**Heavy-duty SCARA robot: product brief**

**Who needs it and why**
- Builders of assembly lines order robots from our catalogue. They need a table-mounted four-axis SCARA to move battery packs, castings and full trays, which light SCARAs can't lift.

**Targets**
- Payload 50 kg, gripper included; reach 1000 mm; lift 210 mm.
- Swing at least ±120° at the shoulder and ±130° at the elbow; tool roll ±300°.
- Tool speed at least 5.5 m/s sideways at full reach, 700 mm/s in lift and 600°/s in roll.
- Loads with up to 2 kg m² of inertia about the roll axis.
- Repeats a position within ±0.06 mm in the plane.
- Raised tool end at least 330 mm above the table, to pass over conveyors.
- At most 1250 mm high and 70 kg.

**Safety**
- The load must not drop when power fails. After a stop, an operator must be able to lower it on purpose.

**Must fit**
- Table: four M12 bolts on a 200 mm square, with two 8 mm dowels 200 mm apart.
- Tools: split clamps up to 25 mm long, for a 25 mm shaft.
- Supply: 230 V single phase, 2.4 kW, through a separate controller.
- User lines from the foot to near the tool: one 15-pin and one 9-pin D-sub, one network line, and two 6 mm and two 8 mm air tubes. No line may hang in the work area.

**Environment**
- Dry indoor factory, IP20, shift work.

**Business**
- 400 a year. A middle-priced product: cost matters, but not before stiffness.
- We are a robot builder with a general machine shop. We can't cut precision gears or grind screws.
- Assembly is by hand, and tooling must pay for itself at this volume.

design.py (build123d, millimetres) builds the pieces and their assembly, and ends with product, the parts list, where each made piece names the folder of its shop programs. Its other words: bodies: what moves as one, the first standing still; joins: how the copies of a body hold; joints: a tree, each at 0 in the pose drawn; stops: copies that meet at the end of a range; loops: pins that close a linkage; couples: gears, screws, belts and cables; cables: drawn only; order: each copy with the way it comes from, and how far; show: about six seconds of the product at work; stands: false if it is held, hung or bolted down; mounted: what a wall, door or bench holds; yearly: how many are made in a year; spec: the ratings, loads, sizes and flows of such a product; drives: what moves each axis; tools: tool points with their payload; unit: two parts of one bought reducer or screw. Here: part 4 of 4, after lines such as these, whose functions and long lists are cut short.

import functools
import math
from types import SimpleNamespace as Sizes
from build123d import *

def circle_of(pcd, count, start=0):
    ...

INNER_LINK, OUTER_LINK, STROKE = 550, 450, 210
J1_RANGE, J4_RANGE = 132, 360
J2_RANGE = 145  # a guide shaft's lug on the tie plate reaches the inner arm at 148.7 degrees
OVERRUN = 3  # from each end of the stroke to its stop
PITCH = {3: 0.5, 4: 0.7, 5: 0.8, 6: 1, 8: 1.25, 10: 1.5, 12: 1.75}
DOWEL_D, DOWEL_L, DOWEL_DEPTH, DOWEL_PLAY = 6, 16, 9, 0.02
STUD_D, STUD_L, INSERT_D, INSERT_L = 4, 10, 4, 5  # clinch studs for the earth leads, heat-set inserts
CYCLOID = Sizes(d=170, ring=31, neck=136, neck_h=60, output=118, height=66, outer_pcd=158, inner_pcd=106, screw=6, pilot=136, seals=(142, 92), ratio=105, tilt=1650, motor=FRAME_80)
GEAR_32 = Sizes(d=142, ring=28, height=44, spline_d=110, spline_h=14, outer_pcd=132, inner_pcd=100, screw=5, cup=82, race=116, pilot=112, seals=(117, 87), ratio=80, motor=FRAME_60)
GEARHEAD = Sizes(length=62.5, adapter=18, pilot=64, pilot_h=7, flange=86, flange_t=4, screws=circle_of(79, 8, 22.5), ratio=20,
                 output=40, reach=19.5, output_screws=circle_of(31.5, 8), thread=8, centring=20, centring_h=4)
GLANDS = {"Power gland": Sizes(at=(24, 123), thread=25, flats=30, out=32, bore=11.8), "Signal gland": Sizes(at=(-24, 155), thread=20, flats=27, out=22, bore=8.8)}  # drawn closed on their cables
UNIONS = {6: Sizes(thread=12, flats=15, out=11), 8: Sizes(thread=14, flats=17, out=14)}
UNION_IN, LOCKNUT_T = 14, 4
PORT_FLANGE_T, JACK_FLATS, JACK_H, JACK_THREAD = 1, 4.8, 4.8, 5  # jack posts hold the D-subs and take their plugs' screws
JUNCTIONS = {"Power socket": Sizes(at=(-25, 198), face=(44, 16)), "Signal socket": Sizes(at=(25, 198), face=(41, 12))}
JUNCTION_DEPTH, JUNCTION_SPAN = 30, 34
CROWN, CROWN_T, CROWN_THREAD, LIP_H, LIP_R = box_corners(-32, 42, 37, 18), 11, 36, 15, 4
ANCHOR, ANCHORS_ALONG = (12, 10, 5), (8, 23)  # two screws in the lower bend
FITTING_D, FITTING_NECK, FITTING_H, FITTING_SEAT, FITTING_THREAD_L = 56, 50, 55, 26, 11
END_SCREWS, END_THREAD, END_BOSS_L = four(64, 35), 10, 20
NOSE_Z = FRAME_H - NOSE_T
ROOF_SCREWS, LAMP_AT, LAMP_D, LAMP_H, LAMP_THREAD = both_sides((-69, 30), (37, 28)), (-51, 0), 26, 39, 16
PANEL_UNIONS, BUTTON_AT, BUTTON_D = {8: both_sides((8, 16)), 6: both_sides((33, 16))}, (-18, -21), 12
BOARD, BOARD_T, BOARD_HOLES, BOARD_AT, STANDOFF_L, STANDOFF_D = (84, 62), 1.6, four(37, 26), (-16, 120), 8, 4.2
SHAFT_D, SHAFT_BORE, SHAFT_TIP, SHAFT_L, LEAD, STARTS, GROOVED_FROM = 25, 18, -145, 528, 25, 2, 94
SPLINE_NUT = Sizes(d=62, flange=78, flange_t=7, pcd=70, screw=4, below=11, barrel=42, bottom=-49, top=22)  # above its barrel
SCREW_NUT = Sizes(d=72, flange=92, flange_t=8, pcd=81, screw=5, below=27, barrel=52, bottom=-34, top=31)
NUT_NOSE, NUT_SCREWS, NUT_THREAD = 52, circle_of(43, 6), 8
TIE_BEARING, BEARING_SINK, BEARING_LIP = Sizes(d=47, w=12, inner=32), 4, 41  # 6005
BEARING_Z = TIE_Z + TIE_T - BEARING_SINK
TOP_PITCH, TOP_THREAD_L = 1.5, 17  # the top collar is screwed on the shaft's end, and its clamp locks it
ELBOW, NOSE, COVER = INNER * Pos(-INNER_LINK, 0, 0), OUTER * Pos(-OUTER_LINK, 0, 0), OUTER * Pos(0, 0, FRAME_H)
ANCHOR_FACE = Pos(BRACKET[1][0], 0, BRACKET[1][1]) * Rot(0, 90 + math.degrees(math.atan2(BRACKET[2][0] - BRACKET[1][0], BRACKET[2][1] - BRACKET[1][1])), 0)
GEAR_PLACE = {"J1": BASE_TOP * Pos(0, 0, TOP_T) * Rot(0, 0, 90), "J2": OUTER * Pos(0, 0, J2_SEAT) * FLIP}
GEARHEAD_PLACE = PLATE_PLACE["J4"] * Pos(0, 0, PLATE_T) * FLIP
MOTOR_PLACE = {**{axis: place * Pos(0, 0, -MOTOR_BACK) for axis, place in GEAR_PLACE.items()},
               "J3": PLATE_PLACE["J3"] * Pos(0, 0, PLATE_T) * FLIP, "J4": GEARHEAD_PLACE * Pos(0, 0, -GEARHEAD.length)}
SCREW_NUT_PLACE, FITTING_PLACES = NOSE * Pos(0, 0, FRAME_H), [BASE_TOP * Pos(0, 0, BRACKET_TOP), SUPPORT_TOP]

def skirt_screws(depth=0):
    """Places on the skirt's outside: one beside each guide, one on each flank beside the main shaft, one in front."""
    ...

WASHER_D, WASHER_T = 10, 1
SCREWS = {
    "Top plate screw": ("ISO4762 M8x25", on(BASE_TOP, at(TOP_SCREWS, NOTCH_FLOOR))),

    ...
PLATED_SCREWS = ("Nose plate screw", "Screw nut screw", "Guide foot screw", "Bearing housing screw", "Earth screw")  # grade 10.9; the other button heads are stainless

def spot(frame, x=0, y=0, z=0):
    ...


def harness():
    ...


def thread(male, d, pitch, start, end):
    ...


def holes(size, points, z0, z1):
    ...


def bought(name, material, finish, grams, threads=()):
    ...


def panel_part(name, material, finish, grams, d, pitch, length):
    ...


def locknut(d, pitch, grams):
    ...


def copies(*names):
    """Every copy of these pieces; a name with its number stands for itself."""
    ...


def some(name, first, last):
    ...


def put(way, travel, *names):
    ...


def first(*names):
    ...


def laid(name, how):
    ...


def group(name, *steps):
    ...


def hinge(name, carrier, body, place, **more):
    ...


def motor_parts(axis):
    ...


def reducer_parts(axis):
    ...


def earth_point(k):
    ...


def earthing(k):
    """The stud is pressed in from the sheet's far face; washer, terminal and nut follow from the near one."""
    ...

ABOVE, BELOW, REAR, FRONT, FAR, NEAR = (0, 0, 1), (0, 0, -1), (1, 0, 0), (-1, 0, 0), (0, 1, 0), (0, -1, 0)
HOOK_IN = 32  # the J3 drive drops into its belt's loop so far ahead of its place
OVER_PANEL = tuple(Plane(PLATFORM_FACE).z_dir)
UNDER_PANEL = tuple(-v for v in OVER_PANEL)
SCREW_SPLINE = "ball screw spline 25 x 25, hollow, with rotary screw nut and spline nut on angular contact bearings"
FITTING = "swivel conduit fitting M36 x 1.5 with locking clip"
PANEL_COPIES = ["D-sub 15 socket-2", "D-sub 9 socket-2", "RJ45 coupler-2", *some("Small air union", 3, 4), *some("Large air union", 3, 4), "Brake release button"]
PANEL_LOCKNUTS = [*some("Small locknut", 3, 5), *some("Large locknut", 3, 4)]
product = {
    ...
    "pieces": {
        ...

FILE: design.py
        "Screw spline shaft": bought(SCREW_SPLINE, "hardened steel", "steel", 950, [thread(True, SHAFT_D, TOP_PITCH, (0, 0, SHAFT_L), (0, 0, SHAFT_L - TOP_THREAD_L))]),
        "Spline nut ring": bought(SCREW_SPLINE, "hardened steel", "steel", 210),
        "Spline nut": bought(SCREW_SPLINE, "hardened steel", "steel", 600, holes(5, NUT_SCREWS, SPLINE_NUT.top, SPLINE_NUT.top - NUT_THREAD)),
        "Screw nut ring": bought(SCREW_SPLINE, "hardened steel", "steel", 600),
        "Screw nut": bought(SCREW_SPLINE, "hardened steel", "steel", 700, holes(5, NUT_SCREWS, SCREW_NUT.bottom, SCREW_NUT.bottom + NUT_THREAD)),
        "Linear bushing": bought("heavy-duty self-aligning linear ball bushing 20 x 32 x 45, sealed, 3500 N dynamic, 2500 N static", "hardened steel", "steel", 75),
        "Tie bearing inner ring": {"bought": "BEARING 6005"},
        "Tie bearing outer ring": {"bought": "BEARING 6005"},
        "Lift buffer": bought("urethane bumper ring 40 x 28 x 12, 90 Shore A", "TPU", "black rubber", 9),
        "Conduit": bought("corrugated nylon conduit, 37 outside", "PA6", "#161616 plastic", 280),
        "Conduit fitting": panel_part(FITTING, "PA6", "#2b2c2e plastic", 60, CROWN_THREAD, 1.5, FITTING_THREAD_L),
        "Conduit swivel": bought(FITTING, "PA6", "#2b2c2e plastic", 18),
        "Conduit locknut": locknut(CROWN_THREAD, 1.5, 16),
        "Lamp": panel_part("amber LED indicator lamp 24 V 0.5 W, M16", "plastic", "#3a3a3c plastic", 20, LAMP_THREAD, 1, 16),
        "Lamp lens": bought("amber LED indicator lamp 24 V 0.5 W, M16", "plastic", "#e8641b plastic", 4),
        "Lamp locknut": locknut(LAMP_THREAD, 1, 4),
        "Brake release button": panel_part("push button switch 24 V 2 A, M12, momentary, recessed in a guard collar", "plastic", "black plastic", 8, BUTTON_D, 1, 18),
        "D-sub 15 socket": bought("D-sub socket, 15 pins", "steel", "blackened steel", 10),
        "D-sub 9 socket": bought("D-sub socket, 9 pins", "steel", "blackened steel", 8),
        "RJ45 coupler": bought("RJ45 panel coupler socket", "plastic", "black plastic", 12),
        "Jack post": panel_part("D-sub jack post, M3 male, 4-40 female", "brass", "nickel", 1, 3, PITCH[3], JACK_THREAD),
        "Small air union": panel_part("push-in bulkhead union for 6 mm tube, 1 MPa", "brass", "#2f3033 plastic", 15, UNIONS[6].thread, 1, UNION_IN),
        "Large air union": panel_part("push-in bulkhead union for 8 mm tube, 1 MPa", "brass", "#2f3033 plastic", 22, UNIONS[8].thread, 1, UNION_IN),
        "Small locknut": locknut(UNIONS[6].thread, 1, 3),
        "Large locknut": locknut(UNIONS[8].thread, 1, 3),
        **{name: panel_part(f"cable gland M{gland.thread} x 1.5", "PA6", "black plastic", gland.thread, gland.thread, 1.5, 9) for name, gland in GLANDS.items()},
        **{f"{name} locknut": locknut(gland.thread, 1.5, 8) for name, gland in GLANDS.items()},
        "Power socket": bought("keyed 20-pole panel socket with its plugs, 250 V 15 A", "PBT-GF30 V0", "black plastic", 35, holes(3, circle_of(JUNCTION_SPAN, 2), 0, -8)),
        "Signal socket": bought("keyed 24-pole fine-pitch panel socket with its plugs, 50 V 3 A", "PBT-GF30 V0", "#d8d2bc plastic", 20, holes(3, circle_of(JUNCTION_SPAN, 2), 0, -8)),
        "Harness anchor": bought("cable tie saddle with M4 insert", "PA6", "black plastic", 2, holes(4, [(0, 0)], 0, -ANCHOR[2])),
        "Harness clamp": bought("stand-off cable clamp for a 30 mm bundle, with M4 insert", "PA6", "black plastic", 4, holes(4, [(0, 0)], 0, END_THREAD)),
        "Earth stud": {"bought": f"STUD M{STUD_D}x{STUD_L}"},
        "Earth terminal": bought("crimp ring terminal M4, 1.5 mm2", "copper", "tin", 1),
        "Earth washer": bought("toothed lock washer DIN 6798 A4.3", "steel", "zinc steel", 0.2),
        "Motor plate screw": bought("socket cap screw M5x16 with captive washer, ISO 10644", "steel", "blackened steel", 4, [thread(True, 5, PITCH[5], (0, 0, 0), (0, 0, WASHER_T - 16))]),
        "Pulley end washer": bought("wide washer DIN 440 R6.6", "steel", "zinc steel", 5),
        "Dowel": {"bought": f"ISO2338 {DOWEL_D}x{DOWEL_L}"},
        "Standoff": {"bought": f"STANDOFF M3x{STANDOFF_L}"},
        "Panel insert": {"bought": f"INSERT M3x{INSERT_L}"},
        "Earth nut": {"bought": "ISO4032 M4"},
        **{name: {"bought": standard, "finish": "zinc steel" if name in PLATED_SCREWS else "stainless steel" if "7380" in standard else "blackened steel"}
           for name, (standard, _) in SCREWS.items()},
    },
    "bodies": {
        "base": ["Base-1"],
        "J1 rotor": copies("J1 rotor", "J1 input gear", "J1 hub screw"),
        "inner arm": copies("Inner arm", "End cap", "Joint cap", "Elbow lid", "End cap screw", "Joint cap screw", "Elbow lid screw", "Arm stop bolt", "Hub plug",
                            "J1 reducer output", "J2 bearing inner ring", "J2 circular spline", *(f"{axis} {part}" for axis in ("J1", "J2") for part in ("output O-ring", "load ring", "output screw"))),
        "outer arm": copies("Outer arm", "Keel buffer", "Heat sink", "Heat sink screw", "J2 motor flange", "J2 motor", "J2 encoder", "J2 flexspline", "J2 bearing outer ring", "J2 flange O-ring", "J2 brim O-ring",
                            "J2 motor O-ring", "Harness clamp", "Harness clamp screw", *earth_point(2), *earth_point(3), *earth_point(4), *some("Jack post", 5, 8),
                            "J2 flange screw", "J2 motor screw", "J2 ring screw", "Motor plate", "Gearhead plate", "Motor plate screw", "Eccentric", "Eccentric screw", "J3 motor", "J3 brake", "J3 encoder",
                            "J3 motor screw", "J4 gearhead", "Gearhead screw", "J4 motor", "J4 brake", "J4 encoder", "J4 motor screw", "J3 belt", "J4 belt", "Guide housing", "Guide housing screw",
                            "Nose plate", "Nose plate screw", "Guide skirt", "Skirt screw", *some("Dowel", 1, 2), "Linear bushing", "Spline nut ring", "Spline nut screw",
                            "Screw nut ring", "Screw nut screw", "Stop tube", "Lift buffer",
                            "Cable support", "Support screw", "Standoff", "Arm board", "Board screw", "Lamp", "Lamp lens", "Lamp locknut", "Conduit fitting-2", "Conduit locknut",
                            "Cover", "Cover screw", "Roof screw", "User panel", "Panel screw", "Panel insert", "Panel port screw", *PANEL_COPIES, *PANEL_LOCKNUTS),
        "J2 rotor": copies("J2 rotor", "J2 wave generator", "J2 hub screw"),
        "carriage": copies("Tie plate", "Bearing housing", "Bearing housing screw", "Tie bearing outer ring", "Guide shaft", "Guide cap", "Guide foot screw", "Guide cap screw"),
        "shaft": copies("Screw spline shaft", "Stop collar", "Top collar", "Collar screw", "Stop pad", "Nut pad", "Spacer", "Tie bearing inner ring"),
        "screw nut": copies("Screw nut", "J3 nut pulley", *some("Pulley flange", 1, 2), "J3 pulley screw"),
        "J3 rotor": copies("J3 rotor", "J3 drive pulley", "Pulley set screw", "Pulley end washer", "Pulley end screw"),
        "spline nut": copies("Spline nut", "J4 nut pulley", *some("Pulley flange", 3, 4), "J4 pulley screw"),
        "J4 carrier": copies("J4 planet carrier", "J4 drive pulley", "Drive pulley screw"),
        "J4 rotor": copies("J4 rotor", "J4 sun gear"),
        "conduit": ["Conduit-1", *some("Conduit swivel", 1, 2)],
    },
    "joins": [*([copy, "Screw spline shaft-1", "clamp"] for copy in copies("Stop collar")), ["Stop pad-1", "Top collar-1", "glue"], ["Nut pad-1", "Stop collar-2", "glue"],
              ["Keel buffer-1", "Outer arm-1", "glue"], ["Lift buffer-1", "Stop tube-1", "press"], *([copy, "Guide housing-1", "press"] for copy in copies("Linear bushing")),
              *([f"Pulley flange-{k + 1}", f"{axis} nut pulley-1", "stake"] for k, axis in enumerate(("J3", "J3", "J4", "J4"))),
              *([f"Dowel-{k + 1}", casting, "press"] for k, casting in enumerate(("Outer arm-1", "Outer arm-1", "Base-1", "Base-1"))),
              *([copy, "Cable support-1", "press"] for copy in copies("Standoff")),
              *([f"Earth stud-{k + 1}", sheet, "press"] for k, sheet in enumerate(("Connector plate-1", "Cable support-1", "Cable support-1", "User panel-1"))),
              *([copy, "Cover-1", "press"] for copy in copies("Panel insert")),  # melted in
              *(["Stop buffer-1", f"Base stop bolt-{k}", "press"] for k in (1, 2)), *(["Conduit-1", f"Conduit swivel-{k}", "clamp"] for k in (1, 2))],
    "joints": [
        hinge("J1", "base", "inner arm", GEAR_PLACE["J1"] * Pos(0, 0, CYCLOID.ring / 2), range=[-J1_RANGE, J1_RANGE]),
        hinge("J2", "inner arm", "outer arm", GEAR_PLACE["J2"] * Pos(0, 0, GEAR_32.ring / 2), range=[-J2_RANGE, J2_RANGE]),
        # From stop to stop; the controller keeps it to the stroke, from 0 to -210
        {"name": "J3", "type": "slide", "on": "outer arm", "moves": "carriage", "at": list(spot(NOSE, z=NOSE_Z / 2)), "axis": [0, 0, 1], "range": [-STROKE - OVERRUN, OVERRUN]},
        hinge("J4", "carriage", "shaft", NOSE * Pos(0, 0, BEARING_Z + TIE_BEARING.w / 2), range=[-J4_RANGE, J4_RANGE]),
        hinge("J1 rotor", "base", "J1 rotor", MOTOR_PLACE["J1"]),
        hinge("J2 rotor", "outer arm", "J2 rotor", MOTOR_PLACE["J2"]),
        hinge("screw nut", "outer arm", "screw nut", SCREW_NUT_PLACE),
        hinge("J3 rotor", "outer arm", "J3 rotor", MOTOR_PLACE["J3"]),
        hinge("spline nut", "outer arm", "spline nut", NOSE),
        hinge("J4 carrier", "outer arm", "J4 carrier", GEARHEAD_PLACE),
        hinge("J4 rotor", "outer arm", "J4 rotor", MOTOR_PLACE["J4"]),
        hinge("conduit swivel", "base", "conduit", FITTING_PLACES[0] * Pos(0, 0, FITTING_SEAT)),
    ],
    "loops": [{"between": ["conduit", "outer arm"], "at": list(spot(FITTING_PLACES[1], z=FITTING_SEAT)), "axis": [0, 0, 1]}],
    # J1, J2 and J3 have their hard stops just beyond the ranges, and J4 has none. Those of J1 and J2 are for an overrun at teaching speed or with the drives' whole torque,
    # which presses their buffers with 25 and 16 MPa; an M12 stop bolt shears at 62 kN. The safety board keeps a fast arm off them: it limits each joint's speed toward an end
    # of its range by the load and the angle left, so that the shorted windings alone halt it in time (with 50 kg from full speed, J1 in 145 degrees and J2 in 45)
    "stops": [{"joint": "J3", "at": OVERRUN, "between": ["Nut pad-1", "Spline nut-1"]}, {"joint": "J3", "at": -STROKE - OVERRUN, "between": ["Stop pad-1", "Lift buffer-1"]}],
    "couples": [
        {"follows": "J1 rotor", "drive": "J1", "ratio": CYCLOID.ratio, "between": ["J1 input gear-1", "J1 reducer output-1"], "unit": True},
        {"follows": "J2 rotor", "drive": "J2", "ratio": -GEAR_32.ratio - 1, "between": ["J2 wave generator-1", "J2 flexspline-1"], "unit": True},
        # The screw nut also turns once with each turn of J4, to keep the height; here it follows J3 alone
        {"follows": "screw nut", "drive": "J3", "ratio": -360 / LEAD, "between": ["Screw nut-1", "Screw spline shaft-1"], "unit": True},
        {"follows": "J3 rotor", "drive": "screw nut", "between": ["J3 drive pulley-1", "J3 nut pulley-1"], "belt": "J3 belt-1"},
        {"follows": "spline nut", "drive": "J4", "ratio": 1, "between": ["Spline nut-1", "Screw spline shaft-1"], "unit": True},
        {"follows": "J4 carrier", "drive": "spline nut", "between": ["J4 drive pulley-1", "J4 nut pulley-1"], "belt": "J4 belt-1"},
        {"follows": "J4 rotor", "drive": "J4 carrier", "ratio": GEARHEAD.ratio, "between": ["J4 sun gear-1", "J4 planet carrier-1"], "unit": True},
    ],
    # Motor torque (rated 2.39, 1.91, 2.39 and 1.27 N m, peak three times that) x ratio x 0.7 to 0.85.
    # The controller holds J2's peak to what its reducer bears, and those of J3 and J4 to what their belts bear (300 N at speed, 1200 N).
    # The J3 belt pulls with 340 N at the middle of its motor's shaft, which bears 392. At 50 kg the lift asks 0.85 N m of its 2.4 N m brake.
    # J1's bearings are rated for 1650 N m of tilt, and twice that for a moment. With 50 kg at full reach they carry 745 standing, 1100 when the brake catches the sinking load, and 1640 at J3's peak.
    # The load may pull the tool sideways with 2060 N when the shaft is up (50 kg, J1 and J2 at full speed), 1230 N at half stroke, and 880 N at full stroke (50 kg, J1 alone at full speed).
    # The controller slows J1 and J2 by load and height to keep to that; a lower bushing then carries 1950 N at most, of the 2500 that it bears.
    "drives": [
        {"joint": "J1", "by": ["J1 motor-1", "J1 rotor-1"], "rated": 180, "peak": 535, "speed": 240},
        {"joint": "J2", "by": ["J2 motor-1", "J2 rotor-1"], "rated": 115, "peak": 300, "speed": 240},
        {"joint": "J3", "by": ["J3 motor-1", "J3 rotor-1"], "rated": 1200, "peak": 3000, "speed": 770, "brake": True, "with": "J4"},
        {"joint": "J4", "by": ["J4 motor-1", "J4 rotor-1"], "rated": 40, "peak": 55, "speed": 660, "brake": True},
    ],
    "tools": [{"on": "Screw spline shaft-1", "at": list(spot(NOSE, z=SHAFT_TIP)), "payload_kg": 50}],
    # The controller (200 to 240 V single phase) stands apart, and holds the motors' draw to 2.4 kVA in all. Its four servo drivers, brake outputs and safety board feed two cables;
    # its emergency stop brakes all axes under control, drops both brakes and then cuts the torque (stop category 1). Each driver trips on its motor's overload or overheating.
    # Whenever the torque is off (after a stop, a trip or a supply failure), relays short the motors' windings (dynamic braking) and open the brake outputs.
    # The release button is dead until the safety board feeds its enable line, which it does only while the windings are shorted and the pendant's enabling switch is held:
    # 50 kg then sink at about 30 mm/s. A second line tells the board that the button is pressed.
    #   Motor rail, 200 V three-phase, by the power gland and the power socket (orange leads, 4 x 1 mm2 with earth):
    #     drivers 1 and 3 to the J1 and J3 motors, 4.4 A rated, 13 A peak; driver 2 to the J2 motor, 4.5 A, 14 A; driver 4 to the J4 motor, 2.5 A, 8 A
    #   5 V, 0.1 A an encoder (green leads): J1's from its driver, by the signal gland and the signal socket; J2's, J3's and J4's from the arm board's converter. Each has an RS-485 pair to its driver
    #   24 V, 1 A, in the signal cable to the arm board: J3 and J4 brakes, 0.42 and 0.3 A (red leads), from their brake outputs or from the enable line by the release button (yellow); lamp, 20 mA (white).
    #     A 33 V suppressor across each coil lets its brake close at once. No two sockets on the board take the same plug
    #   Earth (yellow-green leads, 1.5 mm2): a terminal each on the connector plate, the base, the cable support and the user panel, and a core to each motor's case
    #   User lines, from the connector plate to the user panel: 15 and 9 cores and a network cable (grey), two 6 mm and two 8 mm air tubes for 0.59 MPa (blue)
    #   The bundle is tied to the anchors in the bracket and to the clamp under the conduit's far end, and twists between them
    "cables": harness(),
    "order": [
        first("Base"), put(ABOVE, 360, "Earth washer-5"), put(ABOVE, 360, "Earth terminal-5"), put(ABOVE, 360, "Earth screw"), put(ABOVE, 20, *some("Dowel", 3, 4)),
        group("J1 motor unit", first("J1 motor flange"), laid("J1 flange O-ring", "opened"), put(BELOW, 20, "J1 motor O-ring"), put(BELOW, 60, *motor_parts("J1")), put(BELOW, 100, "J1 motor screw")),
        group("J1 deck", first("Top plate"), put(BELOW, 70, "@J1 motor unit"), put(BELOW, 30, "J1 flange screw")),
        put(ABOVE, 110, "@J1 deck"), put(ABOVE, 50, "Top plate screw"),
        group("J1 reducer", first("J1 reducer case", "J1 reducer output", "J1 input gear"), put(BELOW, 10, "J1 brim O-ring"), put(ABOVE, 10, "J1 output O-ring")),
        # Each reducer's ring screws are tightened crosswise while its motor turns slowly, so that it centres itself within its pilot's play
        put(ABOVE, 50, "@J1 reducer"), put(ABOVE, 90, "J1 ring screw"), put(ABOVE, 70, "J1 hub screw"),
        put(ABOVE, 40, "Base stop bolt"), put(ABOVE, 20, "Stop buffer"),
        group("inner arm", first("Inner arm"), put(BELOW, 40, "Arm stop bolt-1"), put(ABOVE, 40, *some("Arm stop bolt", 2, 3)),
              put(REAR, 20, "End cap-1"), put(REAR, 20, *some("End cap screw", 1, 4)), put(FRONT, 20, "End cap-2"), put(FRONT, 20, *some("End cap screw", 5, 8))),
        put(ABOVE, 40, "@inner arm"), put(ABOVE, 80, "J1 load ring"), put(ABOVE, 100, "J1 output screw"), put(ABOVE, 90, "Hub plug"), put(ABOVE, 20, "Joint cap"), put(ABOVE, 20, "Joint cap screw"),
        group("J2 motor unit", first("J2 motor flange"), laid("J2 flange O-ring", "opened"), put(ABOVE, 20, "J2 motor O-ring"), put(ABOVE, 50, *motor_parts("J2")), put(ABOVE, 110, "J2 motor screw")),
        group("J2 reducer", first(*reducer_parts("J2")), put(ABOVE, 10, "J2 brim O-ring"), put(BELOW, 10, "J2 output O-ring")),
        group("guide housing", first("Guide housing"), put(ABOVE, 90, *some("Linear bushing", 1, 2)), put(ABOVE, 45, *some("Linear bushing", 3, 4)),
              put(ABOVE, 140, "Spline nut ring", "Spline nut"), put(ABOVE, 90, "Spline nut screw")),
        group("J3 pulley", first("J3 nut pulley"), put(BELOW, 10, "Pulley flange-1"), put(ABOVE, 10, "Pulley flange-2")),
        group("J4 pulley", first("J4 nut pulley"), put(BELOW, 10, "Pulley flange-3"), put(ABOVE, 10, "Pulley flange-4")),
        group("stop tube", first("Stop tube"), put(ABOVE, 15, "Lift buffer")),
        # The screw nut never leaves its shaft. The J3 belt is laid between its pulley's flanges in the open, and one hand holds its far end while the other lowers the shaft
        group("shaft unit", first("Screw spline shaft", "Screw nut ring", "Screw nut"), put(BELOW, 240, "Nose plate"), put(ABOVE, 300, "@stop tube"), put(ABOVE, 70, "Screw nut screw"),
              put(BELOW, 230, "@J3 pulley"), put(BELOW, 20, "J3 pulley screw"), laid("J3 belt", "threaded"),
              put(ABOVE, 30, "Stop pad"), put(ABOVE, 25, "Top collar"), put(FAR, 25, "Collar screw-3")),
        group("J3 drive", first("Motor plate"), put(ABOVE, 50, *motor_parts("J3")), put(ABOVE, 150, "J3 motor screw"), put(BELOW, 40, "J3 drive pulley"), put(BELOW, 15, "Pulley end washer"),
              put(BELOW, 20, "Pulley end screw"), put(REAR, 30, "Pulley set screw")),
        # The J4 belt is laid over both its pulleys in the open, and two hands lower them together
        group("J4 drive", first("Gearhead plate"), put(ABOVE, 40, "J4 gearhead", "J4 planet carrier", "J4 sun gear"), put(ABOVE, 80, "Gearhead screw"), put(ABOVE, 40, *motor_parts("J4")),
              put(ABOVE, 130, "J4 motor screw"), put(BELOW, 30, "J4 drive pulley"), put(BELOW, 40, "Drive pulley screw"), put(ABOVE, 40, "@J4 pulley"), laid("J4 belt", "threaded")),
        group("cable support", first("Cable support"), put(NEAR, 15, "Standoff"), *earthing(2), *earthing(3), put(FAR, 90, "Arm board"), put(FAR, 90, "Board screw"),
              put(ABOVE, 25, "Conduit fitting-2", "Conduit swivel-2"), put(BELOW, 20, "Conduit locknut"), put(ABOVE, 25, "Lamp", "Lamp lens"), put(BELOW, 25, "Lamp locknut"),
              put(FAR, 90, "Harness clamp"), put(NEAR, 15, "Harness clamp screw")),
        group("user panel", first("User panel"), *earthing(4), put(OVER_PANEL, 35, *PANEL_COPIES), put(OVER_PANEL, 15, "Panel port screw", *some("Jack post", 5, 8)),
              put(UNDER_PANEL, 30, *PANEL_LOCKNUTS)),
        group("cover", first("Cover"), put(OVER_PANEL, 10, "Panel insert")),
        group("tie", first("Tie plate"), put(ABOVE, 20, "Tie bearing inner ring", "Tie bearing outer ring"), put(ABOVE, 20, "Bearing housing"), put(ABOVE, 35, "Bearing housing screw")),
        group("guide 1", first("Guide shaft-1"), put(ABOVE, 20, "Guide cap-1"), put(ABOVE, 30, "Guide cap screw-1")),
        group("guide 2", first("Guide shaft-2"), put(ABOVE, 20, "Guide cap-2"), put(ABOVE, 30, "Guide cap screw-2")),

        # The screws of the nose plate and of the guides' feet are tightened after a run over the whole stroke. The eccentrics then push each motor plate back on its snug screws,
        # until a plucked span sounds 170 N (J3) or 750 N (J4), and all are tightened
        group("outer arm", first("Outer arm"), put(BELOW, 20, *some("Dowel", 1, 2)), put(BELOW, 20, "Keel buffer"), put(BELOW, 20, "Heat sink"), put(BELOW, 25, "Heat sink screw"),
              put(ABOVE, 100, "@J2 motor unit"), put(ABOVE, 130, "J2 flange screw"), put(BELOW, 50, "@J2 reducer"), put(BELOW, 70, "J2 ring screw"), put(BELOW, 50, "J2 hub screw"),
              put(BELOW, 100, "@guide housing"), put(BELOW, 30, "Guide housing screw"),
              put(ABOVE, 100, "@J4 drive"), put(ABOVE, 90, "J4 pulley screw"), put(ABOVE, 70, *some("Motor plate screw", 5, 8)), put(ABOVE, 260, "@shaft unit"), put(ABOVE, 40, "Nose plate screw"),
              {"put": ["@J3 drive"], "path": [[-HOOK_IN, 0, 0], [0, 0, 100]]}, put(ABOVE, 70, *some("Motor plate screw", 1, 4)), put(ABOVE, 50, "Eccentric"), put(ABOVE, 70, "Eccentric screw"),
              put(BELOW, 110, "Nut pad"), put(BELOW, 100, "Stop collar-2"), put(FAR, 25, "Collar screw-2"), put(BELOW, 90, "Spacer-2"), put(BELOW, 90, "@tie"), put(BELOW, 70, "Spacer-1"),
              put(BELOW, 60, "Stop collar-1"), put(FAR, 25, "Collar screw-1"), put(ABOVE, 190, "@guide 1"), put(ABOVE, 190, "@guide 2"), put(BELOW, 30, "Guide foot screw"),
              put(ABOVE, 120, "@cable support"), put(ABOVE, 50, "Support screw"),
              put(BELOW, 250, "Guide skirt"), *(put(Plane(place).z_dir, 15, f"Skirt screw-{k + 1}") for k, place in enumerate(skirt_screws()))),
        put(ABOVE, 40, "@outer arm"), put(BELOW, 80, "J2 load ring"), put(BELOW, 100, "J2 output screw"), put(BELOW, 15, "Elbow lid"), put(BELOW, 20, "Elbow lid screw"),
        group("conduit bracket", first("Conduit bracket"), put(FRONT, 60, "Harness anchor-1"), {"put": ["Harness anchor-2"], "path": [[-15, 0, 0], [0, 0, -20], [-45, 0, 0]]},
              put(Plane(ANCHOR_FACE).z_dir, 15, "Anchor screw")),
        put(REAR, 40, "@conduit bracket"), put(REAR, 60, "Bracket screw"), put(ABOVE, 25, "Conduit fitting-1", "Conduit swivel-1"),
        # The cover rides up the conduit while the harness is pulled in and plugged; here it goes straight to its seat
        put(ABOVE, 320, "@cover"), put(ABOVE, 50, "Conduit"), put(ABOVE, 200, "Cover screw"), put(ABOVE, 25, "Roof screw"),
        put(OVER_PANEL, 40, "@user panel"), put(OVER_PANEL, 20, "Panel screw"), put(REAR, 15, "Bracket lid"), put(REAR, 15, "Bracket lid screw"),
        group("connector plate", first("Connector plate"), *earthing(1),
              put(REAR, 35, "Power gland", "Signal gland", "D-sub 15 socket-1", "D-sub 9 socket-1", "RJ45 coupler-1", *some("Small air union", 1, 2), *some("Large air union", 1, 2)),
              put(FRONT, 35, "Power gland locknut", "Signal gland locknut", *some("Small locknut", 1, 2), *some("Large locknut", 1, 2), *JUNCTIONS),
              put(REAR, 15, "Base port screw", "Harness socket screw", *some("Jack post", 1, 4))),
        put(REAR, 50, "@connector plate"), put(REAR, 20, "Connector plate screw"),
    ],
    "show": [
        {"move": {"J1": -55, "J2": -70, "J4": 125}, "seconds": 1.1}, {"move": {"J3": -200}, "seconds": 0.5}, {"move": {"J3": -10}, "seconds": 0.5},
        {"move": {"J1": 85, "J2": 90, "J4": -250}, "seconds": 1.7}, {"move": {"J3": -200}, "seconds": 0.5}, {"move": {"J3": 0}, "seconds": 0.5},
        {"move": {"J1": 0, "J2": 0, "J4": 0}, "seconds": 1.2},
    ],
    "stands": False,
    "mounted": ["Base-1"],
    # Volts and watts are the controller's supply
    "spec": {"grams": 60000, "volts": 230, "watts": 2400, "ip": 20, "mates": [["Base-1", "holes 200"]],
             # The payload's weight, its push when J1 speeds it up at full reach, and its outward pull with J1 and J2 at full speed
             "loads": [{"on": "Screw spline shaft-1", "newtons": newtons, "way": list(way), "at": list(spot(NOSE, z=SHAFT_TIP))} for newtons, way in ((490, BELOW), (360, FAR), (2060, FRONT))]},
}
